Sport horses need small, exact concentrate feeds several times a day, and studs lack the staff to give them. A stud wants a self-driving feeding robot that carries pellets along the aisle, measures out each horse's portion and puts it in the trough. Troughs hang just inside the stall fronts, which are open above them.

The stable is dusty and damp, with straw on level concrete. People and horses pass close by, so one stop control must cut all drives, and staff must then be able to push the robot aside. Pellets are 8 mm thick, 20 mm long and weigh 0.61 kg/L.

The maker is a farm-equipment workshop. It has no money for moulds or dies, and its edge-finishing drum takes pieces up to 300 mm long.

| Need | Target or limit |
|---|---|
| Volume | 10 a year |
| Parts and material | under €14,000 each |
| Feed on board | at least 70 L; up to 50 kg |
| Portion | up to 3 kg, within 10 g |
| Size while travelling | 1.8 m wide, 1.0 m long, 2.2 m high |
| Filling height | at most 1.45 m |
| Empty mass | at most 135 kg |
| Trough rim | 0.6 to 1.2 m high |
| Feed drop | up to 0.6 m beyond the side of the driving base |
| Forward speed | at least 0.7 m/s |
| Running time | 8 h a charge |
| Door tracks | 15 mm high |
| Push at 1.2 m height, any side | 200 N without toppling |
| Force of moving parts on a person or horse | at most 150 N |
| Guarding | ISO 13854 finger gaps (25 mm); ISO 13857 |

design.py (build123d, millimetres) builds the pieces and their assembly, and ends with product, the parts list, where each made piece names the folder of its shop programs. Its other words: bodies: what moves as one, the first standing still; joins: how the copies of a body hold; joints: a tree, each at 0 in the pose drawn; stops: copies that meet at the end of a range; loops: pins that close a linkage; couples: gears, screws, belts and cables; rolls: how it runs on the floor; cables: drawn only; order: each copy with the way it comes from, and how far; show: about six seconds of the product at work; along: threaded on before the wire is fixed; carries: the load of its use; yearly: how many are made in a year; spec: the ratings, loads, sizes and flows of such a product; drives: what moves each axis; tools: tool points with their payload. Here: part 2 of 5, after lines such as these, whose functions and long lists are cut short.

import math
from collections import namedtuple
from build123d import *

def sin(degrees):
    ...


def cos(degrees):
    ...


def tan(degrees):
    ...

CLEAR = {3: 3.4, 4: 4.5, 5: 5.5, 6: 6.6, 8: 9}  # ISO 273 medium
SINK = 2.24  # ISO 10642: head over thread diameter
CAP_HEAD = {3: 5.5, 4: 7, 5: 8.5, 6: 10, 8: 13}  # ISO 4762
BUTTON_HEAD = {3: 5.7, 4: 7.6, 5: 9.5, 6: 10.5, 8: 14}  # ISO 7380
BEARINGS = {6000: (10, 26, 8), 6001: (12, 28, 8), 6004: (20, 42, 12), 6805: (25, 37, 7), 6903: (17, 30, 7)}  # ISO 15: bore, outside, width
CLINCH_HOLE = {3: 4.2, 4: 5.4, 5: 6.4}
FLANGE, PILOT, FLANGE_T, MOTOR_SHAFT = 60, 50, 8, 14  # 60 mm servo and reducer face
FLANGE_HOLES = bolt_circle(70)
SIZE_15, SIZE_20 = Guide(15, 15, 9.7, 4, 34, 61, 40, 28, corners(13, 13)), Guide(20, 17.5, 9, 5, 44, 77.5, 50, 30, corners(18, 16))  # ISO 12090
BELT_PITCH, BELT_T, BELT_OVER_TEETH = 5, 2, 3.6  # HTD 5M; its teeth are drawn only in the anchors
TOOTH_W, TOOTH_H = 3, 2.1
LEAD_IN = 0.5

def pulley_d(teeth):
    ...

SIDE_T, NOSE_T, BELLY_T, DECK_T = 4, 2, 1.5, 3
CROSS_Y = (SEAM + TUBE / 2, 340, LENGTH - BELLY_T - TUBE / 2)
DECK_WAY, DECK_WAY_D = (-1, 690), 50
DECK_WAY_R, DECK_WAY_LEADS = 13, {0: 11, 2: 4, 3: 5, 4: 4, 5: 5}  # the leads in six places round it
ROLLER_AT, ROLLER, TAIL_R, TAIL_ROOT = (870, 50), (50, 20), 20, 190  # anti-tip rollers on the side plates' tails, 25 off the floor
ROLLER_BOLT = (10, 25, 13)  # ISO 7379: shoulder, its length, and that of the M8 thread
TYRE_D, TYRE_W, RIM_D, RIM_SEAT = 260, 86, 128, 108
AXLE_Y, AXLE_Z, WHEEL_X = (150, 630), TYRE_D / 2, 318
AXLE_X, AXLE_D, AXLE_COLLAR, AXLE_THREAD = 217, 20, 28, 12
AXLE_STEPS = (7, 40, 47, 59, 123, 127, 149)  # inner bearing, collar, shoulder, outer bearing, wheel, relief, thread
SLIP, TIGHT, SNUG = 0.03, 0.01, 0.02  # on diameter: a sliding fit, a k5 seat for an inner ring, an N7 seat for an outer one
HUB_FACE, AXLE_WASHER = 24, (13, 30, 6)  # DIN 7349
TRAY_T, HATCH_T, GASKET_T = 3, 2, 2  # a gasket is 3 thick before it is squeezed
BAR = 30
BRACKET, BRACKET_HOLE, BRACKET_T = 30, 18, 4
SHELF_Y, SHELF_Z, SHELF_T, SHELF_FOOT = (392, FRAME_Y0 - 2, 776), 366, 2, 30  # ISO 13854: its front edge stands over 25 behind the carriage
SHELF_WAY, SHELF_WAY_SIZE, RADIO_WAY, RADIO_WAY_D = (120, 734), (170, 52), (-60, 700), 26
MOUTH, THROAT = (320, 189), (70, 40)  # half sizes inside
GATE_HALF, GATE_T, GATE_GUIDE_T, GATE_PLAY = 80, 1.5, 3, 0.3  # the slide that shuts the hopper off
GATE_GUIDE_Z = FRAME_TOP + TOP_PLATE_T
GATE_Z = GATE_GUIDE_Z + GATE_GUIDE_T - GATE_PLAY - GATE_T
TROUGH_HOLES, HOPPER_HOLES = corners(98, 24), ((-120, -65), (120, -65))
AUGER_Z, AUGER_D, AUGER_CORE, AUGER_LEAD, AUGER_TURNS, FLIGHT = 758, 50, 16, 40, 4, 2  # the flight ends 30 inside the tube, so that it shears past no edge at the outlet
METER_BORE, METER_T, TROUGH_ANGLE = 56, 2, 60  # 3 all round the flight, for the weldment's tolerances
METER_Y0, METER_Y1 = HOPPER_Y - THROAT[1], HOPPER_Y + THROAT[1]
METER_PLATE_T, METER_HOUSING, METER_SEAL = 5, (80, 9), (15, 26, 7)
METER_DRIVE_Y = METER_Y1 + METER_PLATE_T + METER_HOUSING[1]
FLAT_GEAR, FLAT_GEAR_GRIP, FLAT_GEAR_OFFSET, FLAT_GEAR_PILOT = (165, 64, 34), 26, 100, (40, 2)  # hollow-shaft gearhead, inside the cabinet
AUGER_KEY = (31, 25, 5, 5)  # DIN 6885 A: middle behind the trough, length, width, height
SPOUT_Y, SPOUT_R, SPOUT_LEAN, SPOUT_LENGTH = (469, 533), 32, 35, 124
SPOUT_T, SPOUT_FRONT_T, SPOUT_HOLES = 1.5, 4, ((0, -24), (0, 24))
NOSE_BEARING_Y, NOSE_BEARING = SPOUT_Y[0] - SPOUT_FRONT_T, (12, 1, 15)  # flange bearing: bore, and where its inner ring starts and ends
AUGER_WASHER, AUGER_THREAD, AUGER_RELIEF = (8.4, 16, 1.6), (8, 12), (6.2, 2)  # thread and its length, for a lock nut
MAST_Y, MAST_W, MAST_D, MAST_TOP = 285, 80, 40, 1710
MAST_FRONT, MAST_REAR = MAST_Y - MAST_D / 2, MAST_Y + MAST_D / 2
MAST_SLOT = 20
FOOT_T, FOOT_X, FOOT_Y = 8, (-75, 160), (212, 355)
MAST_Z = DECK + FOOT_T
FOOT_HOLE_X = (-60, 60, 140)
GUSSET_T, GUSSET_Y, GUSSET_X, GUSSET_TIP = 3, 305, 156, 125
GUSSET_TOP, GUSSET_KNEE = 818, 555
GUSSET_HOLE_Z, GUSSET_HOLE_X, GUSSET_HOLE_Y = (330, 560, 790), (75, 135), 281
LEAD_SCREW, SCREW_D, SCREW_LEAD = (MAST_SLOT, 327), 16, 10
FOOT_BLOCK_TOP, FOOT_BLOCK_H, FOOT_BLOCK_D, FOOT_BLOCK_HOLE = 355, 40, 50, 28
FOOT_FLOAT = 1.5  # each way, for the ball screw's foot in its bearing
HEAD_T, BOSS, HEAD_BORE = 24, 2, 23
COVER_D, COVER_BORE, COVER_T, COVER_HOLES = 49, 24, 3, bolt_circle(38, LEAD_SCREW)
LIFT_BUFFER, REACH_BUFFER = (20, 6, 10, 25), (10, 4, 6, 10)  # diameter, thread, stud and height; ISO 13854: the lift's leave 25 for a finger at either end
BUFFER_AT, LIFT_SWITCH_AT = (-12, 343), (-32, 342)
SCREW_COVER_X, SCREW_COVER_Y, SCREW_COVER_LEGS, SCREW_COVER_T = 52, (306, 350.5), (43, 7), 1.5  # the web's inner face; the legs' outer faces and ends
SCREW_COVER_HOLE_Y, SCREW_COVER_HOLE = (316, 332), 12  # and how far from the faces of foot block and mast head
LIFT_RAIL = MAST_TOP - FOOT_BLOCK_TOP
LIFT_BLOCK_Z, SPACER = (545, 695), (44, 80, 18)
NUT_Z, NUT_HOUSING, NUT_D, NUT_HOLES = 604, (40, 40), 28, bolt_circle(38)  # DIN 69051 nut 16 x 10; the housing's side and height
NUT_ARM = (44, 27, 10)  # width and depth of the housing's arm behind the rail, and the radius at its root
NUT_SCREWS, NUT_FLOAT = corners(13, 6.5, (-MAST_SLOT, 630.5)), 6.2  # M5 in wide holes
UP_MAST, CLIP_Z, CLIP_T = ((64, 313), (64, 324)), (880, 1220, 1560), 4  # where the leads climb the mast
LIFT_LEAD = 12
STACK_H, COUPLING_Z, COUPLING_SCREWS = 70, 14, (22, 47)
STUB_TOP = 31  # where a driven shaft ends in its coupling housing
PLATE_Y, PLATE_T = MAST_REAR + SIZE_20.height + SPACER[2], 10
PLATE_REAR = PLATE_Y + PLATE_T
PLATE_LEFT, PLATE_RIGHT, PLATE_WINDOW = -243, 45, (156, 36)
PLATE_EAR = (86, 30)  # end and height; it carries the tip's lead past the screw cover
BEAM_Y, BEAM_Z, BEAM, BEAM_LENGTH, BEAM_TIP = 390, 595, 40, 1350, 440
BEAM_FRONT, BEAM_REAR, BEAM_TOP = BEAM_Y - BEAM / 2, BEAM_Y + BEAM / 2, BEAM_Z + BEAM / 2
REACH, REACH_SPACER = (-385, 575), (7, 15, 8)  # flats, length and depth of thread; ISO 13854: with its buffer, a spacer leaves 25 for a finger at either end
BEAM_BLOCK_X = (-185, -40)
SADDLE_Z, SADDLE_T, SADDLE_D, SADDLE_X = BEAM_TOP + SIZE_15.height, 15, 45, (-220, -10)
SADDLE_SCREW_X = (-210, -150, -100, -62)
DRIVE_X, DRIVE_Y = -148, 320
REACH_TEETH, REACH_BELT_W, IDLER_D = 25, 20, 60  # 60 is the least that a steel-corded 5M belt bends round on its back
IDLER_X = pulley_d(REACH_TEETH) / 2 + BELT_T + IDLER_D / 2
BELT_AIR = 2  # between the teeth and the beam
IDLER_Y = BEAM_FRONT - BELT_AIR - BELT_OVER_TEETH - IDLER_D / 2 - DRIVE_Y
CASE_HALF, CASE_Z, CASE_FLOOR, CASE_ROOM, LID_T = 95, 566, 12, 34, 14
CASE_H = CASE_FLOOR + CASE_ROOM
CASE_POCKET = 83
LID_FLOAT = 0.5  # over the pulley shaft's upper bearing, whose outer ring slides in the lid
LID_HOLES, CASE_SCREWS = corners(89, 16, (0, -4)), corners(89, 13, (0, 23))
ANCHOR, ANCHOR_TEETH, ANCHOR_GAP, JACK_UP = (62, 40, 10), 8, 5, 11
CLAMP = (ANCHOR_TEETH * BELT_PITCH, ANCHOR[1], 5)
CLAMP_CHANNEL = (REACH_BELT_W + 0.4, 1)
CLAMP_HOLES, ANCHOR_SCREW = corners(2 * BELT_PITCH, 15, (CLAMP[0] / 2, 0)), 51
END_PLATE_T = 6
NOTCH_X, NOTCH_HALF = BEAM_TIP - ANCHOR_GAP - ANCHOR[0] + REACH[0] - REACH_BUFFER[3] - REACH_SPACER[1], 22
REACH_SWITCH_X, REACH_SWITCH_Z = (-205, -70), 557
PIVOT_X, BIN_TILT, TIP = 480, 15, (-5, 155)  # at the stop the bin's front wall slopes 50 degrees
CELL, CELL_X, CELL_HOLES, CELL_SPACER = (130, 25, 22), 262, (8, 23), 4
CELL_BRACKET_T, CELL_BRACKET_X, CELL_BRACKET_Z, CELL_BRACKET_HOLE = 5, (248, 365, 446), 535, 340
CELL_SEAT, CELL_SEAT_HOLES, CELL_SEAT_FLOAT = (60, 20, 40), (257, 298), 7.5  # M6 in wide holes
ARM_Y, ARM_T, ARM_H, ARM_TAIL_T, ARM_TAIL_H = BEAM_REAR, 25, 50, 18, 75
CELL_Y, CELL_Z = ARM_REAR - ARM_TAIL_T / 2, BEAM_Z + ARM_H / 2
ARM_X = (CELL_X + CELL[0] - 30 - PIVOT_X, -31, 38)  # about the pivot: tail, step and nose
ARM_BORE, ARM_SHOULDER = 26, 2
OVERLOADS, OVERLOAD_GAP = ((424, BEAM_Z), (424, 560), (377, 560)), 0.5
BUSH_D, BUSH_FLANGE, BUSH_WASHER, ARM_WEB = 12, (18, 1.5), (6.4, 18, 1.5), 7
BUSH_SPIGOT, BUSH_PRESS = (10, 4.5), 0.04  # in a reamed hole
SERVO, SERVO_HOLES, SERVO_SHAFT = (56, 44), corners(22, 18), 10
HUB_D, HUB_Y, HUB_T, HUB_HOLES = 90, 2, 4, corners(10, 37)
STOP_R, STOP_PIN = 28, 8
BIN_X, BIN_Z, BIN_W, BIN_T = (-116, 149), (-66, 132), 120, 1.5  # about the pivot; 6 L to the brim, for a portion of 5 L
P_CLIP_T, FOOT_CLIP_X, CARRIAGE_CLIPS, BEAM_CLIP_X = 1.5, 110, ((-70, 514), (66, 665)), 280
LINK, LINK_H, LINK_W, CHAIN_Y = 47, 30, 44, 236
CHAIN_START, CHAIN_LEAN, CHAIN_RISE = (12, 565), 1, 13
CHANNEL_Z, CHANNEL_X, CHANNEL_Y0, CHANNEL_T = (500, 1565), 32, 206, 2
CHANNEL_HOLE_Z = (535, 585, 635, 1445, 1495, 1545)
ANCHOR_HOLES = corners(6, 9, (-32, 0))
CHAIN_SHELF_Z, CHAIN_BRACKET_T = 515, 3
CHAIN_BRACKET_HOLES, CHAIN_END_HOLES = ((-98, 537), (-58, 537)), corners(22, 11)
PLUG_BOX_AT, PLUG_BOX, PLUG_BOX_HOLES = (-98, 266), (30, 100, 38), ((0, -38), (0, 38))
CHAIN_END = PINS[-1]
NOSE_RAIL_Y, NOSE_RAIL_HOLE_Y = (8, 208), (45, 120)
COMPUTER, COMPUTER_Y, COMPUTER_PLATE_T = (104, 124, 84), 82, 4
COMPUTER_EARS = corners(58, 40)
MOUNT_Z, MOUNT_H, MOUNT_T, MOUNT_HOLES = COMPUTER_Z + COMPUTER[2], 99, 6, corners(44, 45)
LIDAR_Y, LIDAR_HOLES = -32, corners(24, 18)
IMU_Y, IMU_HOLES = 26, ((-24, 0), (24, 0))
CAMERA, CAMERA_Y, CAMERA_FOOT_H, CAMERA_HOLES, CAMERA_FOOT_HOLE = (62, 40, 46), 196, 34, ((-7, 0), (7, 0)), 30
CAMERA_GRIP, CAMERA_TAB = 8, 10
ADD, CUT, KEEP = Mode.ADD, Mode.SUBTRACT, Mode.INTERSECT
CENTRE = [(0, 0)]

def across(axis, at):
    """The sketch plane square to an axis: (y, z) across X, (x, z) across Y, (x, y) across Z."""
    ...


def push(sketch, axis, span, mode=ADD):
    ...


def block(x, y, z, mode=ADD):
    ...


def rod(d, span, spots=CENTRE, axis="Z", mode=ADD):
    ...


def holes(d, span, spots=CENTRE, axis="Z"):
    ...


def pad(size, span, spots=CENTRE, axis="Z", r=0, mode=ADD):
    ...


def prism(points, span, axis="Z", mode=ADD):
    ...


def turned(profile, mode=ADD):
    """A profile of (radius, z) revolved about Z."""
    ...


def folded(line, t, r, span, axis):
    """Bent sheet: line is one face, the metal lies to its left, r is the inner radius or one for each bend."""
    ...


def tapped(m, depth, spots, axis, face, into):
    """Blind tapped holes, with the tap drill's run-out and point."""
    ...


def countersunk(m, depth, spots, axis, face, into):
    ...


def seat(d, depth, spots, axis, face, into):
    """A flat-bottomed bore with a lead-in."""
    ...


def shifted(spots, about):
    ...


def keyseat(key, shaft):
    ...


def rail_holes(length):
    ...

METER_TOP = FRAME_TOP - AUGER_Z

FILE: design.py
def make_trough():
    apex = -METER_BORE / 2 / cos(TROUGH_ANGLE)
    lip = (METER_TOP - apex) / tan(TROUGH_ANGLE)
    with BuildPart() as trough:
        folded([(112, METER_TOP), (lip, METER_TOP), (0, apex), (-lip, METER_TOP), (-112, METER_TOP)], METER_T, (METER_T, METER_BORE / 2, METER_T), (-THROAT[1], THROAT[1]), "Y")
        holes(CLEAR[6], (METER_TOP - METER_T, METER_TOP), TROUGH_HOLES)
    return trough.part


def trough_end(t):
    prism([(82, METER_TOP), (-82, METER_TOP), (-82, METER_TOP - 6), (-40, -6, 10), (-40, -40, 12), (40, -40, 12), (40, -6, 10), (82, METER_TOP - 6)], (0, t), "Y")


def make_trough_front():
    with BuildPart() as plate:
        trough_end(METER_T)
        holes(METER_BORE, (0, METER_T), axis="Y")
    return plate.part


def make_trough_rear():
    with BuildPart() as plate:
        trough_end(METER_PLATE_T)
        holes(METER_BORE, (0, METER_PLATE_T), axis="Y")
        holes(5, (0, METER_PLATE_T), FLANGE_HOLES, "Y")
    return plate.part


OUTLET_Y = SPOUT_Y[1] + METER_T
OUTLET_LENGTH = METER_Y0 - METER_T - OUTLET_Y


def make_outlet_tube():
    with BuildPart() as outlet:
        rod(METER_BORE + 2 * METER_T, (0, OUTLET_LENGTH))
        holes(METER_BORE, (0, OUTLET_LENGTH))
    return outlet.part


def spout_shape(r, span, mode=ADD):
    """Round about the auger, and straight down to the mouth."""
    rod(2 * r, span, axis="Y", mode=mode)
    block((-r, r), span, (-SPOUT_LENGTH, 0), mode)


def make_spout_wrap():
    span = (0, SPOUT_Y[1] - SPOUT_Y[0])
    with BuildPart() as wrap:
        spout_shape(SPOUT_R + SPOUT_T, span)
        spout_shape(SPOUT_R, span, CUT)
    return wrap.part


def make_spout_front():
    with BuildPart() as plate:
        spout_shape(SPOUT_R + SPOUT_T, (0, SPOUT_FRONT_T))
        holes(AUGER_CORE + 2, (0, SPOUT_FRONT_T), axis="Y")
        holes(6, (0, SPOUT_FRONT_T), SPOUT_HOLES, "Y")
    return plate.part


def make_spout_rear():
    with BuildPart() as plate:
        spout_shape(SPOUT_R + SPOUT_T, (0, METER_T))
        holes(METER_BORE, (0, METER_T), axis="Y")
    return plate.part


AUGER_JOURNAL, AUGER_TAIL = NOSE_BEARING_Y - NOSE_BEARING[2] + 0.5 - METER_Y1, METER_DRIVE_Y + FLAT_GEAR[2] - 2 - METER_Y1
AUGER_NOSE = AUGER_JOURNAL - AUGER_THREAD[1]


def auger_shaft_profile():
    """z runs rearward from the trough's end. The flange bearing is clamped against the front shoulder and takes the thrust both ways; the rear end floats in the gearhead."""
    nose, r, land, tail, c = (NOSE_BEARING[0] - SLIP) / 2, AUGER_CORE / 2, METER_SEAL[0] / 2, (MOTOR_SHAFT - SLIP) / 2, LEAD_IN
    shoulder, step = NOSE_BEARING_Y - NOSE_BEARING[1] - METER_Y1, METER_SEAL[2] + 2
    thread, neck, run_out = AUGER_THREAD[0] / 2, AUGER_RELIEF[0] / 2, AUGER_JOURNAL - AUGER_RELIEF[1]
    return [(0, AUGER_NOSE), (thread - 1, AUGER_NOSE), (thread, AUGER_NOSE + 1), (thread, run_out), (neck, run_out), (neck, AUGER_JOURNAL),
            (nose - c, AUGER_JOURNAL), (nose, AUGER_JOURNAL + c), (nose, shoulder), (r, shoulder), (r, -2), (land, -1.5), (land, step), (tail, step + 2),
            (tail, AUGER_TAIL - c), (tail - c, AUGER_TAIL), (0, AUGER_TAIL)]


def make_auger_shaft():
    with BuildPart() as shaft:
        turned(auger_shaft_profile())
        keyseat(AUGER_KEY, MOTOR_SHAFT)
    return shaft.part


def meter_housing_profile():
    """The lip seal at z = 0, then the gearhead's pilot."""
    r, end, spigot, c = METER_HOUSING[0] / 2, METER_PLATE_T + METER_HOUSING[1], METER_BORE / 2 - 0.1, LEAD_IN
    seal, pilot, floor = METER_SEAL[1] / 2, FLAT_GEAR_PILOT[0] / 2, end - FLAT_GEAR_PILOT[1] - 1
    return [(seal + c, 0), (spigot - c, 0), (spigot, c), (spigot, METER_PLATE_T), (r - c, METER_PLATE_T), (r, METER_PLATE_T + c), (r, end - c), (r - c, end),
            (pilot + c, end), (pilot, end - c), (pilot, floor), (11, floor), (11, METER_SEAL[2]), (seal, METER_SEAL[2]), (seal, c)]


def make_meter_housing():
    with BuildPart() as housing:
        turned(meter_housing_profile())
        holes(CLEAR[5], (METER_PLATE_T, METER_PLATE_T + METER_HOUSING[1]), FLANGE_HOLES)
    return housing.part


# ================================================================ mast
MAST_CORES = [(-MAST_SLOT, MAST_Y), (MAST_SLOT, MAST_Y)]
MAST_BRACKET_Y = MAST_FRONT - BRACKET_HOLE
FOOT_CLIP = (FOOT_CLIP_X, UP_MAST[0][1] + LIFT_LEAD / 2 + 7)


def make_foot_plate():
    with BuildPart() as plate:
        prism([(x, y, 6) for x, y in zip((FOOT_X[0], FOOT_X[1], FOOT_X[1], FOOT_X[0]), (FOOT_Y[0], FOOT_Y[0], FOOT_Y[1], FOOT_Y[1]))], (0, FOOT_T))
        holes(CLEAR[6], (0, FOOT_T), [(x, y) for x in FOOT_HOLE_X for y in CROSS_Y[:2]])
        holes(6, (0, FOOT_T), [*((x, MAST_BRACKET_Y) for x, _ in MAST_CORES), *((x, GUSSET_HOLE_Y) for x in GUSSET_HOLE_X)])
        holes(5, (0, FOOT_T), [FOOT_CLIP])
        countersunk(8, FOOT_T, MAST_CORES, "Z", 0, 1)
    return plate.part


def make_gusset():
    t, x0, front, top, knee = GUSSET_T, MAST_W / 2, MAST_FRONT + 3, GUSSET_TOP - MAST_Z, GUSSET_KNEE - MAST_Z
    with BuildPart() as gusset:
        folded([(x0 + 20, GUSSET_Y), (x0, GUSSET_Y), (x0, front)], t, t + 1, (14, top), "Z")
        folded([(front, 0), (GUSSET_Y, 0), (GUSSET_Y, 20)], t, t + 1, (x0 + 14, GUSSET_X), "X")
        prism([(x0 + 10, 10), (GUSSET_X, 10), (GUSSET_X, knee, 40), (GUSSET_TIP, top, 4), (x0 + 10, top), (x0 + 10, 14)], (GUSSET_Y - t, GUSSET_Y), "Y")
        holes(CLEAR[6], (x0, x0 + t), [(MAST_Y, z - MAST_Z) for z in GUSSET_HOLE_Z], "X")
        holes(CLEAR[6], (0, t), [(x, GUSSET_HOLE_Y) for x in GUSSET_HOLE_X])
    return gusset.part


def make_foot_block():
    """Lower bearing of the ball screw, lower buffer and switch; z = 0 is its top."""
    with BuildPart() as part:
        block((-MAST_W / 2, SCREW_COVER_X), (MAST_REAR, MAST_REAR + FOOT_BLOCK_D), (-FOOT_BLOCK_H, 0))
        seat(BEARINGS[6000][1] - SNUG, BEARINGS[6000][2], [LEAD_SCREW], "Z", 0, -1)
        holes(20, (-BEARINGS[6000][2] - FOOT_FLOAT, 0), [LEAD_SCREW])
        tapped(LIFT_BUFFER[1], LIFT_BUFFER[2] + 2, [BUFFER_AT], "Z", 0, -1)
        tapped(4, 8, [(y, -SCREW_COVER_HOLE) for y in SCREW_COVER_HOLE_Y], "X", SCREW_COVER_X, -1)
        holes(8, (-16, 0), [LIFT_SWITCH_AT])
        holes(9, (-FOOT_BLOCK_H, -16), [LIFT_SWITCH_AT])
        holes(CLEAR[6], (MAST_REAR, MAST_REAR + FOOT_BLOCK_D), [(x, -FOOT_BLOCK_HOLE) for x, _ in MAST_CORES], "Y")
    return part.part


HEAD_OUTLINE = [(-MAST_W / 2, MAST_FRONT, 3), (SCREW_COVER_X, MAST_FRONT, 3), (SCREW_COVER_X, 361, 3), (-MAST_W / 2, 361, 3)]


def pilot_boss(top, spots):
    sunk_in = PILOT - SLIP
    with Locations(*((u, v, top) for u, v in spots)):
        Cylinder(sunk_in / 2, BOSS - LEAD_IN, align=(Align.CENTER, Align.CENTER, Align.MIN))
        with Locations((0, 0, BOSS - LEAD_IN)):
            Cone(sunk_in / 2, sunk_in / 2 - LEAD_IN, LEAD_IN, align=(Align.CENTER, Align.CENTER, Align.MIN))


def make_mast_head():
    """Fixed bearings of the ball screw, upper buffer and switch."""
    _, outside, width = BEARINGS[6001]
    with BuildPart() as head:
        prism(HEAD_OUTLINE, (0, HEAD_T))
        pilot_boss(HEAD_T, [LEAD_SCREW])
        holes(HEAD_BORE, (0, HEAD_T + BOSS), [LEAD_SCREW])
        seat(outside - SNUG, 2 * width, [LEAD_SCREW], "Z", HEAD_T + BOSS, -1)
        holes(CLEAR[8], (0, HEAD_T), MAST_CORES)
        holes(8, (0, HEAD_T), [LIFT_SWITCH_AT])
        tapped(5, 14, shifted(FLANGE_HOLES, LEAD_SCREW), "Z", HEAD_T, -1)
        tapped(4, 9, COVER_HOLES, "Z", HEAD_T + BOSS, -1)
        tapped(LIFT_BUFFER[1], LIFT_BUFFER[2] + 2, [BUFFER_AT], "Z", 0, 1)
        tapped(4, 8, [(y, SCREW_COVER_HOLE) for y in SCREW_COVER_HOLE_Y], "X", SCREW_COVER_X, -1)
    return head.part


SCREW_COVER_HOLES = [[(y, z) for y in SCREW_COVER_HOLE_Y] for z in (FOOT_BLOCK_TOP - SCREW_COVER_HOLE, MAST_TOP + SCREW_COVER_HOLE)]


def make_screw_cover():
    """Shuts the ball screw in against the mast from foot block to mast head; the nut's arm comes out behind the rail, on the side away from stall and spout."""
    x, t, (front, rear), (short, long), (lower, upper) = SCREW_COVER_X + SCREW_COVER_T, SCREW_COVER_T, SCREW_COVER_Y, SCREW_COVER_LEGS, SCREW_COVER_HOLES
    web, tabs = (SCREW_COVER_X, x), LIFT_RAIL + 2 * (SCREW_COVER_HOLE + 10)
    with BuildPart() as cover:
        folded([(short, front), (x, front), (x, rear), (long, rear)], t, t, (FOOT_BLOCK_TOP + 1, MAST_TOP - 1), "Z")
        pad((28, tabs), web, [(sum(SCREW_COVER_HOLE_Y) / 2, MAST_TOP - LIFT_RAIL / 2)], "X", 4)
        holes(CLEAR[4], web, upper, "X")
        pad((CLEAR[4], 8), web, lower, "X", CLEAR[4] / 2, CUT)
    return cover.part


def make_bearing_cover():
    """Holds the ball screw's fixed bearings down when the lift is driven onto its lower buffer."""
    with BuildPart() as cover:
        rod(COVER_D, (0, COVER_T), [LEAD_SCREW])
        holes(COVER_BORE, (0, COVER_T), [LEAD_SCREW])
        holes(CLEAR[4], (0, COVER_T), COVER_HOLES)
    return cover.part


STACK_WINDOW = (24, 42)


def make_coupling_housing():
    with BuildPart() as housing:
        pad((FLANGE, FLANGE), (0, STACK_H))
        seat(PILOT, STACK_H / 2, CENTRE, "Z", 0, 1)
        seat(PILOT, STACK_H / 2, CENTRE, "Z", STACK_H, -1)
        holes(CLEAR[5], (0, STACK_H), FLANGE_HOLES)
        pad(STACK_WINDOW, (-FLANGE / 2, 0), [(0, STACK_H / 2)], "Y", 6, CUT)
    return housing.part


SPACER_HOLES = [(across_rail, along_rail) for along_rail, across_rail in SIZE_20.holes]


def make_block_spacer():
    with BuildPart() as spacer:
        pad(SPACER[:2], (0, SPACER[2]))
        holes(CLEAR[5], (0, SPACER[2]), SPACER_HOLES)
    return spacer.part


def nut_housing_outline():
    half, (wide, deep, root), rear, rail = NUT_HOUSING[0] / 2, NUT_ARM, PLATE_Y - LEAD_SCREW[1], -MAST_SLOT - LEAD_SCREW[0]
    left, right = rail - wide / 2, rail + wide / 2 - 4
    return [(half, -half, 2), (half, half, 2), (right + rear - half, half, root), (right, rear), (left, rear), (left, rear - deep, 2), (-half, rear - deep, root), (-half, -half, 2)]


def make_nut_housing():
    """Its origin is on the ball screw, at the nut's flange. Its arm reaches the carriage between the two blocks, round the screw cover's edge."""
    with BuildPart() as housing:
        prism(nut_housing_outline(), (0, NUT_HOUSING[1]))
        seat(NUT_D + SLIP, NUT_HOUSING[1], CENTRE, "Z", 0, 1)
        tapped(5, 12, NUT_HOLES, "Z", 0, 1)
        tapped(5, 11.5, shifted(NUT_SCREWS, (-LEAD_SCREW[0], -NUT_Z)), "Y", PLATE_Y - LEAD_SCREW[1], -1)
    return housing.part


def make_cable_clip():
    """Holds the lift motor's and the upper switch's leads beside the mast."""
    x, (motor, switch), side = MAST_W / 2, UP_MAST, LIFT_LEAD / 2 + 3
    with BuildPart() as clip:
        prism([(x, MAST_Y - 8), (x + CLIP_T, MAST_Y - 8), (x + CLIP_T, MAST_Y + 8), (motor[0] + side, MAST_REAR - 4), (motor[0] + side, switch[1] + 4, 2), (motor[0] - side, switch[1] + 4, 2),
               (motor[0] - side, MAST_REAR), (x, MAST_REAR)], (-7, 7))
        for spot, d in ((motor, LIFT_LEAD + 0.2), (switch, 3.2)):
            holes(d, (-7, 7), [spot])
            pad((side + 1, 0.8 * d), (-7, 7), shifted([spot], (side / 2 + 0.5, 0)), mode=CUT)
        holes(CLEAR[5], (x, x + CLIP_T), [(MAST_Y, 0)], "X")
    return clip.part


def make_chain_channel():
    x, t = CHANNEL_X, CHANNEL_T
    with BuildPart() as channel:
        folded([(x - 20, CHANNEL_Y0), (x, CHANNEL_Y0), (x, MAST_FRONT), (x - 26, MAST_FRONT)], t, t, CHANNEL_Z, "Z")
        spots = [(MAST_SLOT, z) for z in CHANNEL_HOLE_Z]
        holes(CLEAR[5], (MAST_FRONT - t, MAST_FRONT), spots, "Y")
        pad((9, 6), (CHANNEL_Y0, CHANNEL_Y0 + t), shifted(spots, (-1, 0)), "Y", 3, CUT)
        holes(CLEAR[4], (x - t, x), [(CHAIN_Y + v, CHAIN_START[1] + u) for u, v in ANCHOR_HOLES], "X")
    return channel.part


# ================================================================ carriage
LIFT_BLOCK_HOLES = [spot for z in LIFT_BLOCK_Z for spot in shifted(SPACER_HOLES, (-MAST_SLOT, z))]
BEAM_BLOCK_HOLES = [spot for x in BEAM_BLOCK_X for spot in shifted(SIZE_15.holes, (x, BEAM_Y))]
SADDLE_SCREWS = [(x, SADDLE_Z + SADDLE_T / 2) for x in SADDLE_SCREW_X]


def make_carriage_plate():
    low, high = LIFT_BLOCK_Z[0] - SPACER[1] / 2, LIFT_BLOCK_Z[1] + SPACER[1] / 2 - 5
    arm_low, arm_high = REACH_SWITCH_Z - 11, SADDLE_Z + SADDLE_T + 4
    ear, ear_low, ear_high = PLATE_EAR[0], CARRIAGE_CLIPS[1][1] - PLATE_EAR[1] / 2, CARRIAGE_CLIPS[1][1] + PLATE_EAR[1] / 2
    with BuildPart() as plate:
        prism([(PLATE_LEFT, arm_low, 3), (-112, arm_low, 5), (-112, low, 3), (PLATE_RIGHT, low, 3), (PLATE_RIGHT, BEAM_Z - NOTCH_HALF, 2), (NOTCH_X, BEAM_Z - NOTCH_HALF, 5),
               (NOTCH_X, BEAM_Z + NOTCH_HALF, 5), (PLATE_RIGHT, BEAM_Z + NOTCH_HALF, 2), (PLATE_RIGHT, ear_low, 5), (ear, ear_low, 5), (ear, ear_high, 5), (PLATE_RIGHT, ear_high, 5),
               (PLATE_RIGHT, high, 3), (-50, high, 3), (-50, arm_high, 5), (PLATE_LEFT, arm_high, 3)], (0, PLATE_T), "Y")
        pad(PLATE_WINDOW, (0, PLATE_T), [(DRIVE_X, BEAM_Z)], "Y", 3, CUT)
        countersunk(5, PLATE_T, [*LIFT_BLOCK_HOLES, *shifted(CASE_SCREWS, (DRIVE_X, CASE_Z))], "Y", PLATE_T, -1)
        holes(NUT_FLOAT, (0, PLATE_T), NUT_SCREWS, "Y")
        countersunk(5, PLATE_T, SADDLE_SCREWS, "Y", 0, 1)
        holes(5, (0, PLATE_T), [*CHAIN_BRACKET_HOLES, *CARRIAGE_CLIPS], "Y")
        holes(8, (0, PLATE_T), [(x, REACH_SWITCH_Z) for x in REACH_SWITCH_X], "Y")
        for x, into in ((PLATE_LEFT, 1), (NOTCH_X, -1)):
            tapped(REACH_BUFFER[1], REACH_BUFFER[2] + 2, [(PLATE_T / 2, BEAM_Z)], "X", x, into)
    return plate.part


def make_saddle():
    with BuildPart() as saddle:
        block(SADDLE_X, (0, SADDLE_D), (0, SADDLE_T))
        holes(CLEAR[4], (0, SADDLE_T), shifted(BEAM_BLOCK_HOLES, (0, -PLATE_REAR)))
        tapped(5, 12, [(x, SADDLE_T / 2) for x in SADDLE_SCREW_X], "Y", 0, 1)
    return saddle.part


CASE_REAR, CASE_FRONT = PLATE_Y - DRIVE_Y, -FLANGE / 2
CASE_OUTLINE = [(-CASE_HALF, CASE_FRONT, 4), (CASE_HALF, CASE_FRONT, 4), (CASE_HALF, CASE_REAR), (-CASE_HALF, CASE_REAR)]
CASE_POCKET_FRONT, CASE_POCKET_R = -24, 9
IDLERS = [(-IDLER_X, IDLER_Y), (IDLER_X, IDLER_Y)]


def make_pulley_case():
    with BuildPart() as case:
        prism(CASE_OUTLINE, (0, CASE_H))
        pad((2 * CASE_POCKET, 100), (CASE_FLOOR, CASE_H), [(0, CASE_POCKET_FRONT + 50)], r=CASE_POCKET_R, mode=CUT)
        seat(BEARINGS[6000][1] - SNUG, BEARINGS[6000][2], CENTRE, "Z", CASE_FLOOR, -1)
        holes(20, (0, CASE_FLOOR))
        holes(8 + SLIP, (0, CASE_FLOOR), IDLERS)
        tapped(5, 13, LID_HOLES, "Z", CASE_H, -1)
        tapped(5, 11.5, CASE_SCREWS, "Y", CASE_REAR, -1)
    return case.part


def make_pulley_lid():
    with BuildPart() as lid:
        prism(CASE_OUTLINE, (0, LID_T))
        pilot_boss(LID_T, CENTRE)
        seat(BEARINGS[6000][1] + SLIP, BEARINGS[6000][2] + LID_FLOAT, CENTRE, "Z", 0, 1)
        holes(20, (0, LID_T + BOSS))
        holes(8 + SLIP, (0, LID_T), IDLERS)
        holes(CLEAR[5], (0, LID_T), LID_HOLES)
        holes(5, (0, LID_T), FLANGE_HOLES)
    return lid.part


PULLEY_SHAFT_D, SHAFT_FLAT, FLAT_LENGTH = 12, 0.5, 10
PULLEY_SHAFT_FLATS = ((PULLEY_SHAFT_D, CASE_ROOM / 2), (10, CASE_ROOM + LID_T + COUPLING_SCREWS[0]))  # diameter, height


def pulley_shaft_profile():
    """z = 0 is the case's floor."""
    r, top, c = (PULLEY_SHAFT_D - SLIP) / 2, CASE_ROOM + LID_T + STUB_TOP, LEAD_IN
    bore, _, width = BEARINGS[6000]
    journal, slip = (bore + TIGHT) / 2, (bore - SLIP) / 2
    return [(0, -width), (journal - c, -width), (journal, c - width), (journal, 0), (r, 0), (r, CASE_ROOM), (journal, CASE_ROOM), (journal, CASE_ROOM + width),
            (slip, CASE_ROOM + width + 1), (slip, top - c), (slip - c, top), (0, top)]


def make_pulley_shaft():
    with BuildPart() as shaft:
        turned(pulley_shaft_profile())
        for d, z in PULLEY_SHAFT_FLATS:
            block((-d, d), (-d, SHAFT_FLAT - d / 2), (z - FLAT_LENGTH / 2, z + FLAT_LENGTH / 2), CUT)
    return shaft.part


def make_chain_bracket():
    t, top = CHAIN_BRACKET_T, REACH_SWITCH_Z - 9 - CHAIN_SHELF_Z
    left, right, front = PLUG_BOX_AT[0] - PLUG_BOX[0] / 2, CHAIN_END[0] + 31, CHAIN_Y - 25
    with BuildPart() as bracket:
        folded([(CHAIN_Y, -t), (PLATE_Y, -t), (PLATE_Y, top)], t, t + 1, (left, -48), "X")
        prism([(left, front, 4), (right, front, 4), (right, CHAIN_Y + 25, 4), (left, CHAIN_Y + 25)], (-t, 0))
        holes(CLEAR[5], (PLATE_Y - t, PLATE_Y), shifted(CHAIN_BRACKET_HOLES, (0, -CHAIN_SHELF_Z)), "Y")
        holes(CLEAR[4], (-t, 0), [*shifted(CHAIN_END_HOLES, (CHAIN_END[0], CHAIN_Y)), *shifted(PLUG_BOX_HOLES, PLUG_BOX_AT)])
        pad((26, 30), (-t, 0), [(CHAIN_END[0], CHAIN_Y)], r=5, mode=CUT)
    return bracket.part


# ================================================================ beam
JACK_AT = (-BEAM / 2 - ANCHOR[2] / 2, JACK_UP)
ANCHOR_GROOVES = [(k + 0.5) * BELT_PITCH for k in range(ANCHOR_TEETH)]

def make_end_plate():
    h, lug, lug_h = BEAM / 2, JACK_AT[0] - 6, JACK_UP + 6
    with BuildPart() as plate:
        prism([(h, -h, 2), (h, h, 2), (-h, h, 2), (lug, lug_h, 2), (lug, -lug_h, 2), (-h, -h, 2)], (0, END_PLATE_T), "X")
        countersunk(8, END_PLATE_T, CENTRE, "X", END_PLATE_T, -1)
        holes(CLEAR[4], (0, END_PLATE_T), [JACK_AT], "X")
    return plate.part


def make_belt_anchor():
    """Its grooves take eight of the belt's teeth. y = 0 slides on the beam, drawn by the jack screw; x runs toward the beam's end."""
    length, width, t = ANCHOR
    span, land = (-width / 2, width / 2), BELT_AIR + TOOTH_H
    with BuildPart() as anchor:
        block((0, length), (-t, 0), span)
        block((0, CLAMP[0] + 1), (-t, -land), span, CUT)
        pad((TOOTH_W, REACH_BELT_W + TOOTH_W), (-land, -BELT_AIR), [(x, 0) for x in ANCHOR_GROOVES], "Y", TOOTH_W / 2, CUT)
        holes(4, (-land, 0), CLAMP_HOLES, "Y")
        countersunk(6, t, [(ANCHOR_SCREW, 0)], "Y", -t, 1)
        tapped(4, 15, [(-t / 2, JACK_UP)], "X", length, -1)
    return anchor.part


def make_belt_clamp():
    """Keeps the belt in the anchor's grooves; its channel guides the belt's edges, and its screws pass beside the belt."""
    (length, width, t), (channel, lip) = CLAMP, CLAMP_CHANNEL
    with BuildPart() as clamp:
        block((0, length), (-t, lip), (-width / 2, width / 2))
        block((0, length), (0, lip), (-channel / 2, channel / 2), CUT)
        countersunk(4, t + lip, CLAMP_HOLES, "Y", -t, 1)
    return clamp.part


def make_cell_bracket():
    """Lies on the beam's rear face, and carries the cell's seat and the overload stops."""
    t, (x0, x1, x2) = CELL_BRACKET_T, CELL_BRACKET_X
    with BuildPart() as bracket:
        prism([(x0, BEAM_TOP, 3), (x0, BEAM_Z - BEAM / 2, 3), (x1, CELL_BRACKET_Z, 10), (x2, CELL_BRACKET_Z, 4), (x2, BEAM_TOP, 3)], (0, t), "Y")
        holes(CLEAR[6], (0, t), [(x, BEAM_Z) for x in (*CELL_SEAT_HOLES, CELL_BRACKET_HOLE)], "Y")
        holes(BUSH_SPIGOT[0], (0, t), OVERLOADS, "Y")
    return bracket.part


CELL_SEAT_Y, CELL_SEAT_Z = BEAM_REAR + CELL_BRACKET_T, CELL_Z - CELL_SPACER - CELL_SEAT[2]


def make_cell_seat():
    x0, (length, depth, height) = CELL_BRACKET_X[0], CELL_SEAT
    with BuildPart() as part:
        block((x0, x0 + length), (0, depth), (0, height))
        holes(CELL_SEAT_FLOAT, (0, depth), [(x, BEAM_Z - CELL_SEAT_Z) for x in CELL_SEAT_HOLES], "Y")
        holes(CLEAR[6], (0, height), [(CELL_X + x, CELL_Y - CELL_SEAT_Y) for x in CELL_HOLES])
    return part.part


BUSH_LENGTH = BUSH_FLANGE[1] + ARM_WEB + 2 * OVERLOAD_GAP


def stop_bush_profile():
    """z = 0 lies on the bracket: the spigot is under it, and over it the flange and the body that stands through the arm."""
    r, (flange, t), bore, spigot, end = BUSH_D / 2, BUSH_FLANGE, CLEAR[6] / 2, (BUSH_SPIGOT[0] + BUSH_PRESS) / 2, -BUSH_SPIGOT[1]
    return [(bore, end), (spigot - LEAD_IN, end), (spigot, end + LEAD_IN), (spigot, 0), (flange / 2, 0), (flange / 2, t), (r, t), (r, BUSH_LENGTH), (bore, BUSH_LENGTH)]


def make_stop_bush():
    """Its spigot places it in the bracket. The gap round its body is open from behind until its washer goes on."""
    with BuildPart() as bush:
        turned(stop_bush_profile())
    return bush.part


def make_cell_spacer():
    with BuildPart() as spacer:
        pad((31, 16), (0, CELL_SPACER), [(sum(CELL_HOLES) / 2, 0)], r=2)
        holes(CLEAR[6], (0, CELL_SPACER), [(x, 0) for x in CELL_HOLES])
    return spacer.part


LIVE_HOLES = [CELL_X + CELL[0] - x - PIVOT_X for x in CELL_HOLES]
SERVO_PILOT = 2
ARM_OUTLINE = [(ARM_X[0], ARM_H / 2, 3), (ARM_X[0], ARM_H / 2 - ARM_TAIL_H, 3), (ARM_X[1] - 8, ARM_H / 2 - ARM_TAIL_H, 3), (ARM_X[1] - 8, -ARM_H / 2, 6),
               (ARM_X[2], -ARM_H / 2, 8), (ARM_X[2], ARM_H / 2, 8)]
ARM_STOPS, BUSH_ROOM = shifted(OVERLOADS, (-PIVOT_X, -BEAM_Z)), BUSH_FLANGE[0] + 3


def make_tip_arm():
    """Its origin is on the pivot, at the servo's face."""
    tail = ARM_T - ARM_TAIL_T
    with BuildPart() as arm:
        prism(ARM_OUTLINE, (0, ARM_T), "Y")
        block(ARM_X[:2], (0, tail), (-ARM_TAIL_H, ARM_TAIL_H), CUT)
        holes(ARM_BORE, (0, ARM_T), axis="Y")
        seat(BEARINGS[6903][1] - SNUG, ARM_T - ARM_SHOULDER, CENTRE, "Y", 0, 1)
        holes(BUSH_D + 2 * OVERLOAD_GAP, (tail, ARM_T), ARM_STOPS, "Y")
        holes(BUSH_ROOM, (tail + ARM_WEB, ARM_T), ARM_STOPS, "Y")
        holes(STOP_PIN + SLIP, (0, ARM_T), [(STOP_R, 0)], "Y")
        tapped(4, 9, SERVO_HOLES, "Y", 0, 1)
        tapped(6, 15, [(x, CELL_Y - ARM_Y) for x in LIVE_HOLES], "Z", ARM_H / 2, -1)
    return arm.part


SPACER_RING = ARM_T - ARM_SHOULDER - SERVO_PILOT - 2 * BEARINGS[6903][2]


def make_bearing_spacer():
    """Between the outer rings, which the servo's pilot clamps against the arm's shoulder."""
    with BuildPart() as ring:
        rod(BEARINGS[6903][1] - 0.1, (0, SPACER_RING))
        holes(ARM_BORE, (0, SPACER_RING))
    return ring.part


HUB_SCREW_ROOM, HUB_KEY = (14, 3.5), (3, 6.4)  # DIN 6885 keyway for a 10 shaft


def bin_hub_profile():
    """z = 0 is the face under the bin; the journal points to +z."""
    r, journal, c = HUB_D / 2, (BEARINGS[6903][0] + TIGHT) / 2, LEAD_IN
    shoulder, end = HUB_T + HUB_Y + ARM_SHOULDER, HUB_T + HUB_Y + ARM_T - SERVO_PILOT
    return [(0, 0), (r - c, 0), (r, c), (r, HUB_T - c), (r - c, HUB_T), (10, HUB_T), (10, shoulder), (journal, shoulder), (journal, end - c), (journal - c, end), (0, end)]


STOP_ARC = (TIP[0] - BIN_TILT + 0.4, TIP[1] - TIP[0] - 0.8)  # start and sweep in the hub's own frame


def make_bin_hub():
    with BuildPart() as hub:
        turned(bin_hub_profile())
        holes(SERVO_SHAFT + SLIP, (0, ARM_T + HUB_D))
        holes(HUB_SCREW_ROOM[0], (0, HUB_SCREW_ROOM[1]))
        block((0, HUB_KEY[1]), (-HUB_KEY[0] / 2, HUB_KEY[0] / 2), (0, ARM_T + HUB_D), CUT)
        countersunk(4, HUB_T, HUB_HOLES, "Z", HUB_T, -1)
        with BuildSketch():
            SlotArc(CenterArc((0, 0), STOP_R, *STOP_ARC, mode=Mode.PRIVATE), STOP_PIN + 0.6)
        extrude(amount=HUB_T, mode=CUT)
    return hub.part


def make_bin_wrap():
    (x0, x1), (z0, z1) = BIN_X, BIN_Z
    with BuildPart() as wrap:
        folded([(x0, z1), (x0, z0), (x1, z0), (x1, z1)], BIN_T, 2 * BIN_T, (BIN_T, BIN_W - BIN_T), "Y")
    return wrap.part


def bin_wall():
    (x0, x1), (z0, z1) = BIN_X, BIN_Z
    prism([(x0, z1), (x0, z0, 3 * BIN_T), (x1, z0, 3 * BIN_T), (x1, z1)], (0, BIN_T), "Y")


def make_bin_rear_wall():
    with BuildPart() as wall:
        bin_wall()
    return wall.part


def make_bin_front_wall():
    with BuildPart() as wall:
        bin_wall()
        holes(CLINCH_HOLE[4], (0, BIN_T), HUB_HOLES, "Y")
    return wall.part


# ================================================================ sensors
def make_computer_plate():
    with BuildPart() as plate:
        pad((COMPUTER[0] + 26, COMPUTER[1]), (0, COMPUTER_PLATE_T), r=4)
        countersunk(5, COMPUTER_PLATE_T, [(0, y - COMPUTER_Y) for y in NOSE_RAIL_HOLE_Y], "Z", COMPUTER_PLATE_T, -1)
        holes(4, (0, COMPUTER_PLATE_T), COMPUTER_EARS)
    return plate.part


def make_sensor_mount():
    w, front, rear = COMPUTER[0] / 2 + 2, -COMPUTER[1] / 2 + 2, COMPUTER[1] / 2 - 4
    with BuildPart() as mount:
        prism([(front, 0), (rear, 0), (rear, MOUNT_H, 3), (0, MOUNT_H, 3), (6, 62), (6, 38), (front + 6, 32, 3), (front + 6, MOUNT_T), (front, MOUNT_T)], (-w, w), "X")
        prism([(-36, MOUNT_T), (36, MOUNT_T), (36, 40), (-36, 40)], (front, 6), "Y", CUT)
        prism([(-32, MOUNT_T), (32, MOUNT_T), (32, 46), (0, 80), (-32, 46)], (14, rear), "Y", CUT)  # cable room
        holes(CLEAR[4], (0, MOUNT_T), MOUNT_HOLES)
        holes(8.5, (MOUNT_T, MOUNT_H), MOUNT_HOLES)
        prism([(-8, 12), (8, 12), (8, 26), (0, 34), (-8, 26)], (0, 20), "Y", CUT)  # the lidar's lead
        countersunk(3, MOUNT_T, shifted(LIDAR_HOLES, (0, LIDAR_Y)), "Z", 0, 1)
        holes(4, (MOUNT_H - 7, MOUNT_H), shifted(IMU_HOLES, (0, IMU_Y)))  # heat-set inserts
    return mount.part


def make_camera_foot():
    with BuildPart() as foot:
        pad((28, 56), (0, CAMERA_TAB), [(0, 13)], r=3)
        pad((28, 28), (0, CAMERA_FOOT_H), r=3)
        holes(CLEAR[5], (0, CAMERA_TAB), [(0, CAMERA_FOOT_HOLE)])
        holes(SINK * 3, (0, CAMERA_FOOT_H - CAMERA_GRIP), CAMERA_HOLES)
        countersunk(3, CAMERA_GRIP, CAMERA_HOLES, "Z", CAMERA_FOOT_H - CAMERA_GRIP, 1)
    return foot.part


# ================================================================ bought: fasteners and machine elements
def hexagon(flats, span, mode=ADD):
    with BuildSketch(across("Z", span[0])) as sketch:
        RegularPolygon(flats / 2, 6, major_radius=False)
    push(sketch, "Z", span, mode)


def make_screw(kind, m, length):
    r, tip = m / 2, min(0.12 * m, 0.6)
    shank = [(0, -length), (r - tip, -length), (r, tip - length)]
    key = {3: 2, 4: 2.5, 5: 3, 6: 4, 8: 5}[m]
    with BuildPart() as screw:
        if kind == "Cap":
            head = CAP_HEAD[m] / 2
            turned([*shank, (r, 0), (head, 0), (head, 0.9 * m), (0.9 * head, m), (0, m)])
            hexagon({3: 2.5, 4: 3, 5: 4, 6: 5, 8: 6}[m], (0.45 * m, m), CUT)
        elif kind == "Button":
            head = BUTTON_HEAD[m] / 2
            turned([*shank, (r, 0), (head, 0), (head, 0.2 * m, 0.1 * m), (0.45 * head + 0.2, 0.55 * m), (0, 0.55 * m)])
            hexagon(key, (0.22 * m, m), CUT)
        elif kind == "Sunk":
            turned([*shank, (r, r - SINK * r), (SINK * r, 0), (0, 0)])
            hexagon(key, (-0.44 * m, 0), CUT)
        elif kind == "Hex":
            turned([*shank, (r, 0), (0, 0)])
            hexagon(1.6 * m, (0, 0.7 * m))
        else:
            turned([*shank, (r, 0), (0, 0)])
            hexagon(r, (-0.39 * length, 0), CUT)
    return screw.part


def make_nut(m, flats, height, collar=0):
    with BuildPart() as nut:
        hexagon(flats, (0, height))
        if collar:
            rod(0.9 * flats, (height, height + collar))
        holes(m, (0, height + collar))
    return nut.part


FLANGE_NUT = (14.2, 1.1, 6, 9.1)  # ISO 7043 M6: flange and its thickness, top of the hexagon, height


def make_flange_nut():
    flange, t, top, height = FLANGE_NUT
    with BuildPart() as nut:
        add(make_nut(6, 10, top, height - top))
        add(make_sleeve(6, flange, t))
    return nut.part


def make_sleeve(bore, outside, length, start=0):
    with BuildPart() as sleeve:
        rod(outside, (start, start + length))
        holes(bore, (start, start + length))
    return sleeve.part


def make_dowel(d, length):
    with BuildPart() as dowel:
        turned([(0, 0), (0.4 * d, 0), (d / 2, d / 10), (d / 2, length - d / 10), (0.4 * d, length), (0, length)])
    return dowel.part


def make_clinch_nut(m, outside, height):
    with BuildPart() as nut:
        rod(outside, (0, height))
        rod(CLINCH_HOLE[m], (-0.9, 0))
        holes(m, (-0.9, height))
    return nut.part


SLOT_NUT_Z = (-4.5, 1.8)


def make_slot_nut(m):
    """z = 0 bears under the lips; x runs along the slot."""
    with BuildPart() as nut:
        half = [(3.9, SLOT_NUT_Z[1]), (3.9, 0), (7.5, 0), (7.5, -2.4), (5, SLOT_NUT_Z[0])]
        prism(half + [(-u, v) for u, v in half[::-1]], (-7, 7), "X")
        holes(m, SLOT_NUT_Z)
    return nut.part


def make_corner_bracket():
    with BuildPart() as bracket:
        prism([(0, 0), (BRACKET, 0), (BRACKET, BRACKET_T), (BRACKET_T, BRACKET), (0, BRACKET)], (-14, 14), "Y")
        block((BRACKET_T, BRACKET), (-11, 11), (BRACKET_T, BRACKET), CUT)
        middle, long = (BAR / 2 + BRACKET_HOLE) / 2, CLEAR[6] + BRACKET_HOLE - BAR / 2
        pad((long, CLEAR[6]), (0, BRACKET_T), [(middle, 0)], "Z", CLEAR[6] / 2, CUT)
        pad((CLEAR[6], long), (0, BRACKET_T), [(0, middle)], "X", CLEAR[6] / 2, CUT)
    return bracket.part


def make_ring(number, ring):
    bore, outside, width = BEARINGS[number]
    split = bore + 0.32 * (outside - bore)
    return make_sleeve(bore, split, width) if ring == "inner" else make_sleeve(split + 0.6, outside, width)


def make_key(length, width, height):
    with BuildPart() as key:
        pad((width, length), (0, height), axis="Y", r=width / 2)
    return key.part


def make_shoulder_bolt():
    """z = 0 is the shoulder's end; the head lies at +z."""
    d, length, threaded = ROLLER_BOLT
    with BuildPart() as bolt:
        turned([(0, -threaded), (3.4, -threaded), (4, 0.6 - threaded), (4, 0), ((d - SLIP) / 2, 0), ((d - SLIP) / 2, length), (8, length), (8, length + 7, 0.5), (0, length + 7)])
        hexagon(5, (length + 3, length + 7), CUT)
    return bolt.part


ROLLER_HUB = ROLLER_BOLT[1] - 0.6


def make_roller():
    (d, width), bore, hub = ROLLER, ROLLER_BOLT[0] / 2 + 0.1, ROLLER_HUB / 2
    half = [(bore, hub), (10, hub), (10, width / 2), (d / 2, width / 2, 3)]
    with BuildPart() as roller:
        turned(half + [(p[0], -p[1], *p[2:]) for p in half[::-1]])
    return roller.part


def make_gasket(size, window, spots):
    with BuildPart() as gasket:
        pad(size, (0, GASKET_T), r=6)
        pad(window, (0, GASKET_T), r=4, mode=CUT)
        holes(CLEAR[5], (0, GASKET_T), spots)
    return gasket.part


def make_gate_felt():
    """Seals the gate all round the throat, and presses on it so that it stays where it is set."""
    span = (0, GATE_Z + GATE_PLAY - GATE_GUIDE_Z)
    with BuildPart() as felt:
        pad([2 * half + 18 for half in THROAT], span, r=4)
        pad([2 * half for half in THROAT], span, r=4, mode=CUT)
    return felt.part


def make_flight():
    """Right-handed; z runs along the auger."""
    with BuildPart() as flight:
        with BuildLine() as path:
            Helix(AUGER_LEAD, AUGER_TURNS * AUGER_LEAD, AUGER_CORE / 2)
        with BuildSketch(Plane.XZ):
            with Locations(((AUGER_CORE + SLIP) / 2, 0)):
                Rectangle((AUGER_D - AUGER_CORE - SLIP) / 2, FLIGHT, align=Align.MIN)
        sweep(path=path.line, is_frenet=True)
    return flight.part


NOSE_BEARING_EAR, NOSE_BEARING_RING = 6, 17


def make_flange_bearing():
    with BuildPart() as housing:
        prism([(19, 0, 12), (4, 31, 6), (-4, 31, 6), (-19, 0, 12), (-4, -31, 6), (4, -31, 6)], (0, NOSE_BEARING_EAR))
        rod(35, (0, 12))
        holes(NOSE_BEARING_RING + 0.6, (0, 12))
        holes(7, (0, NOSE_BEARING_EAR), SPOUT_HOLES)
    return housing.part


def make_buffer(d, m, stud, height):
    with BuildPart() as buffer:
        turned([(0, -stud), (m / 2, -stud), (m / 2, 0), (d / 2, 0), (d / 2, height, 1), (0, height)])
    return buffer.part


def make_reach_spacer():
    """Its stud goes into the carriage plate, and the reach buffer's stud into its end."""
    flats, length, depth = REACH_SPACER
    with BuildPart() as spacer:
        hexagon(flats, (0, length))
        rod(REACH_BUFFER[1], (-REACH_BUFFER[2], 0))
        holes(REACH_BUFFER[1], (length - depth, length))
    return spacer.part


def make_grommet(d, wall, lip):
    """For a hole of d in a wall; its lip is pushed through."""
    r = d / 2
    with BuildPart() as grommet:
        turned([(r - 3, -2, 1), (r + lip, -2), (r + lip, 0), (r, 0), (r, wall), (r + 3, wall), (r + 3, wall + 2, 1), (r - 3, wall + 2, 1)])
    return grommet.part


def deck_lead(k):
    return DECK_WAY_R * cos(60 * k), DECK_WAY_R * sin(60 * k)


def make_deck_grommet():
    """It is split, so that the leads go in with their plugs on; its membrane grips each and keeps feed out of the tub. The split is not drawn."""
    with BuildPart() as grommet:
        add(make_grommet(DECK_WAY_D, DECK_T, 1.5))
        rod(DECK_WAY_D - 4, (0, DECK_T))
        for k, d in DECK_WAY_LEADS.items():
            holes(d, (0, DECK_T), [deck_lead(k)])
    return grommet.part


def make_shelf_grommet():
    with BuildPart() as grommet:
        for grow, span, mode in ((1.6, (-2, 0), ADD), (0, (0, SHELF_T), ADD), (6, (SHELF_T, SHELF_T + 2), ADD), (-6, (-2, SHELF_T + 2), CUT)):
            size = [side + grow for side in SHELF_WAY_SIZE]
            pad(size, span, r=size[1] / 2, mode=mode)
    return grommet.part


def p_clip_eye(d):
    """Where the lead lies, from the screw's seat."""
    return d / 2 + 7, 0, d / 2 + P_CLIP_T


def make_p_clip(d):
    x, _, z = p_clip_eye(d)
    with BuildPart() as clip:
        block((-6, x), (-6, 6), (0, P_CLIP_T))
        rod(d + 2 * P_CLIP_T - 0.1, (-6, 6), [(x, z)], "Y")
        holes(d, (-6, 6), [(x, z)], "Y")
        holes(CLEAR[5], (0, P_CLIP_T))
    return clip.part


def toothed(teeth, width, flange):
    d = pulley_d(teeth)
    with BuildSketch(across("Z", flange)) as sketch:
        Circle(d / 2)
        with PolarLocations(d / 2 - 0.6, teeth):
            Circle(1.5, mode=CUT)
    push(sketch, "Z", (flange, flange + width))
    for z in (0, flange + width):
        rod(d + 5, (z, z + flange))


def make_reach_pulley():
    with BuildPart() as pulley:
        toothed(REACH_TEETH, REACH_BELT_W + 2, 1)
        holes(PULLEY_SHAFT_D, (0, REACH_BELT_W + 4))
        holes(5, (-25, 0), [(0, REACH_BELT_W / 2 + 2)], "Y")
    return pulley.part


ANCHOR_X = BEAM_LENGTH / 2 - ANCHOR_GAP - ANCHOR[0]


def make_reach_belt():
    """The belt's straight run, which travels with the beam; between the anchors it is as thick as over its teeth."""
    span, root = (-REACH_BELT_W / 2, REACH_BELT_W / 2), -BELT_AIR - TOOTH_H
    with BuildPart() as belt:
        block((-ANCHOR_X - CLAMP[0], ANCHOR_X + CLAMP[0]), (-BELT_AIR - BELT_OVER_TEETH, root), span)
        block((1 - ANCHOR_X, ANCHOR_X - 1), (root, -BELT_AIR), span)
        pad((TOOTH_W - 0.1, TOOTH_H + 1), span, [(side * (ANCHOR_X + x), root + TOOTH_H / 2 - 0.55) for side in (-1, 1) for x in ANCHOR_GROOVES], r=1)
    return belt.part


def make_belt_bight():
    """The same belt where it leaves the beam round the idlers and the pulley; it stays with the carriage and is closed along the run."""
    r, back, span = pulley_d(REACH_TEETH) / 2, IDLER_Y + IDLER_D / 2, (-REACH_BELT_W / 2, REACH_BELT_W / 2)
    with BuildPart() as bight:
        rod(2 * (r + BELT_T), span)
        block((-r - BELT_T, r + BELT_T), (0, back), span)
        block((8 - IDLER_X, IDLER_X - 8), (IDLER_Y, back), span)
        holes(IDLER_D, span, IDLERS)
        prism([(-r, 0), (r, 0), (r, IDLER_Y + 8), (r + 8, back - 8), (r + 14, back - 2), (-r - 14, back - 2), (-r - 8, back - 8), (-r, IDLER_Y + 8)], span, mode=CUT)
        holes(2 * r, span)
    return bight.part


def make_coupling():
    with BuildPart() as coupling:
        rod(30, (COUPLING_Z, COUPLING_Z + 40))
        for z in (COUPLING_Z + 14, COUPLING_Z + 25):
            turned([(14, z), (15, z), (15, z + 1), (14, z + 1)], CUT)
        holes(10, (COUPLING_Z, STUB_TOP + 1))
        holes(MOTOR_SHAFT, (STACK_H - 31, STACK_H))
        holes(5, (-15, 0), [(0, z) for z in COUPLING_SCREWS], "Y")
    return coupling.part


def rail_section(guide, grow=0):
    w, h = guide.rail_w / 2 + grow, guide.rail_h
    half = [(w, 0), (w, h - 10), (w - 2, h - 8), (w - 2, h - 5.5), (w, h - 3.5 - grow), (w, h - 1), (w - 1, h + grow)]
    return half + [(-u, v) for u, v in half[::-1]]


def make_rail(length, guide):
    with BuildPart() as rail:
        prism(rail_section(guide), (-length / 2, length / 2), "X")
        holes(CLEAR[guide.m], (0, guide.rail_h), rail_holes(length))
        holes(2 * guide.m - 0.5, (guide.seat, guide.rail_h), rail_holes(length))
    return rail.part


BLOCK_THREAD = 8


def make_guide_block(guide):
    with BuildPart() as part:
        pad((guide.body_l, guide.block_w), (4.3, guide.height))
        pad((guide.block_l, guide.block_w - 1), (4.8, guide.height - 1))
        prism(rail_section(guide, 0.05), (-guide.block_l, guide.block_l), "X", CUT)
        holes(guide.m, (guide.height - BLOCK_THREAD, guide.height), guide.holes)
    return part.part


SCREW_TOP = MAST_TOP + HEAD_T
SCREW_SHOULDER = SCREW_TOP + BOSS - 2 * BEARINGS[6001][2]


def make_ball_screw():
    """Its foot slides in the lower bearing as the mast grows with heat. The ball track is not drawn."""
    r, slip, top = SCREW_D / 2, (BEARINGS[6000][0] - SLIP) / 2, SCREW_TOP
    end, shoulder = FOOT_BLOCK_TOP - BEARINGS[6000][2], FOOT_BLOCK_TOP + FOOT_FLOAT
    with BuildPart() as screw:
        turned([(0, end), (slip - LEAD_IN, end), (slip, end + LEAD_IN), (slip, shoulder), (r, shoulder), (r, SCREW_SHOULDER), (6, SCREW_SHOULDER), (6, top + 12), (5, top + 12), (5, top + STUB_TOP), (0, top + STUB_TOP)])
        block((-5, 5), (-6, SHAFT_FLAT - 5), (top + 16, top + STUB_TOP), CUT)
    return screw.part


def make_ball_nut():
    with BuildPart() as nut:
        rod(48, (-10, 0))
        pad((50, 40), (-10, 0), mode=KEEP)
        rod(NUT_D, (0, 44))
        holes(SCREW_D + 0.1, (-10, 44))
        holes(CLEAR[5], (-10, 0), NUT_HOLES)
    return nut.part


def make_lock_nut():
    with BuildPart() as nut:
        rod(16, (0, 2))
        hexagon(19, (2, 9))
        holes(12, (0, 9))
    return nut.part


# ================================================================ bought: wheels and motors
def make_tyre():
    r, w, bead = TYRE_D / 2, TYRE_W / 2, RIM_D / 2 + 0.3
    with BuildPart() as tyre:
        with BuildSketch(Plane.XZ):
            with BuildLine():
                Polyline((bead, -36), (bead, -34), (RIM_SEAT / 2, -34), (RIM_SEAT / 2, 34), (bead, 34), (bead, 36))
                for side in (-1, 1):
                    ThreePointArc((bead, side * 36), (90, side * w), (112, side * 38))
                    ThreePointArc((112, side * 38), (120.5, side * 32), (126, side * 23))
                ThreePointArc((126, -23), (r, 0), (126, 23))
            make_face()
            with Locations((r + 1, -7), (r + 1, 7), (r - 1, -19), (r - 1, 19)):
                Rectangle(8, 2.5, mode=CUT)
        revolve(axis=Axis.Z)
        for side in (-1, 1):
            with PolarLocations(0, 26), Locations(Pos(125, 0, side * 34) * Rot(0, -side * 42, 0) * Rot(side * 28, 0, 0)):
                Box(14, 3, 26, mode=CUT)
    return tyre.part


def make_rim():
    flange, barrel, nose = RIM_D / 2, RIM_SEAT / 2, AXLE_X + AXLE_STEPS[3] - WHEEL_X
    with BuildPart() as rim:
        turned([(barrel - 3, -37), (flange, -37), (flange, -34), (barrel, -34), (barrel, 34), (flange, 34), (flange, 37, 1), (barrel - 1, 37), (barrel - 3, 30), (barrel - 3, 4),
                (18, 4), (16, HUB_FACE), (AXLE_D / 2, HUB_FACE), (AXLE_D / 2, nose), (13, nose), (13, -28), (18, -28), (18, 0), (barrel - 3, 0)])
        with PolarLocations(0, 3), Locations((34, 0, 19)):
            Box(38, 7, 30)
        holes(AXLE_WASHER[1] + 4, (HUB_FACE, 37))
        block((-3, 3), (0, 12.8), (nose, HUB_FACE), CUT)
    return rim.part


GEARMOTOR_THREAD, CARRIER = 10, (24, 5)
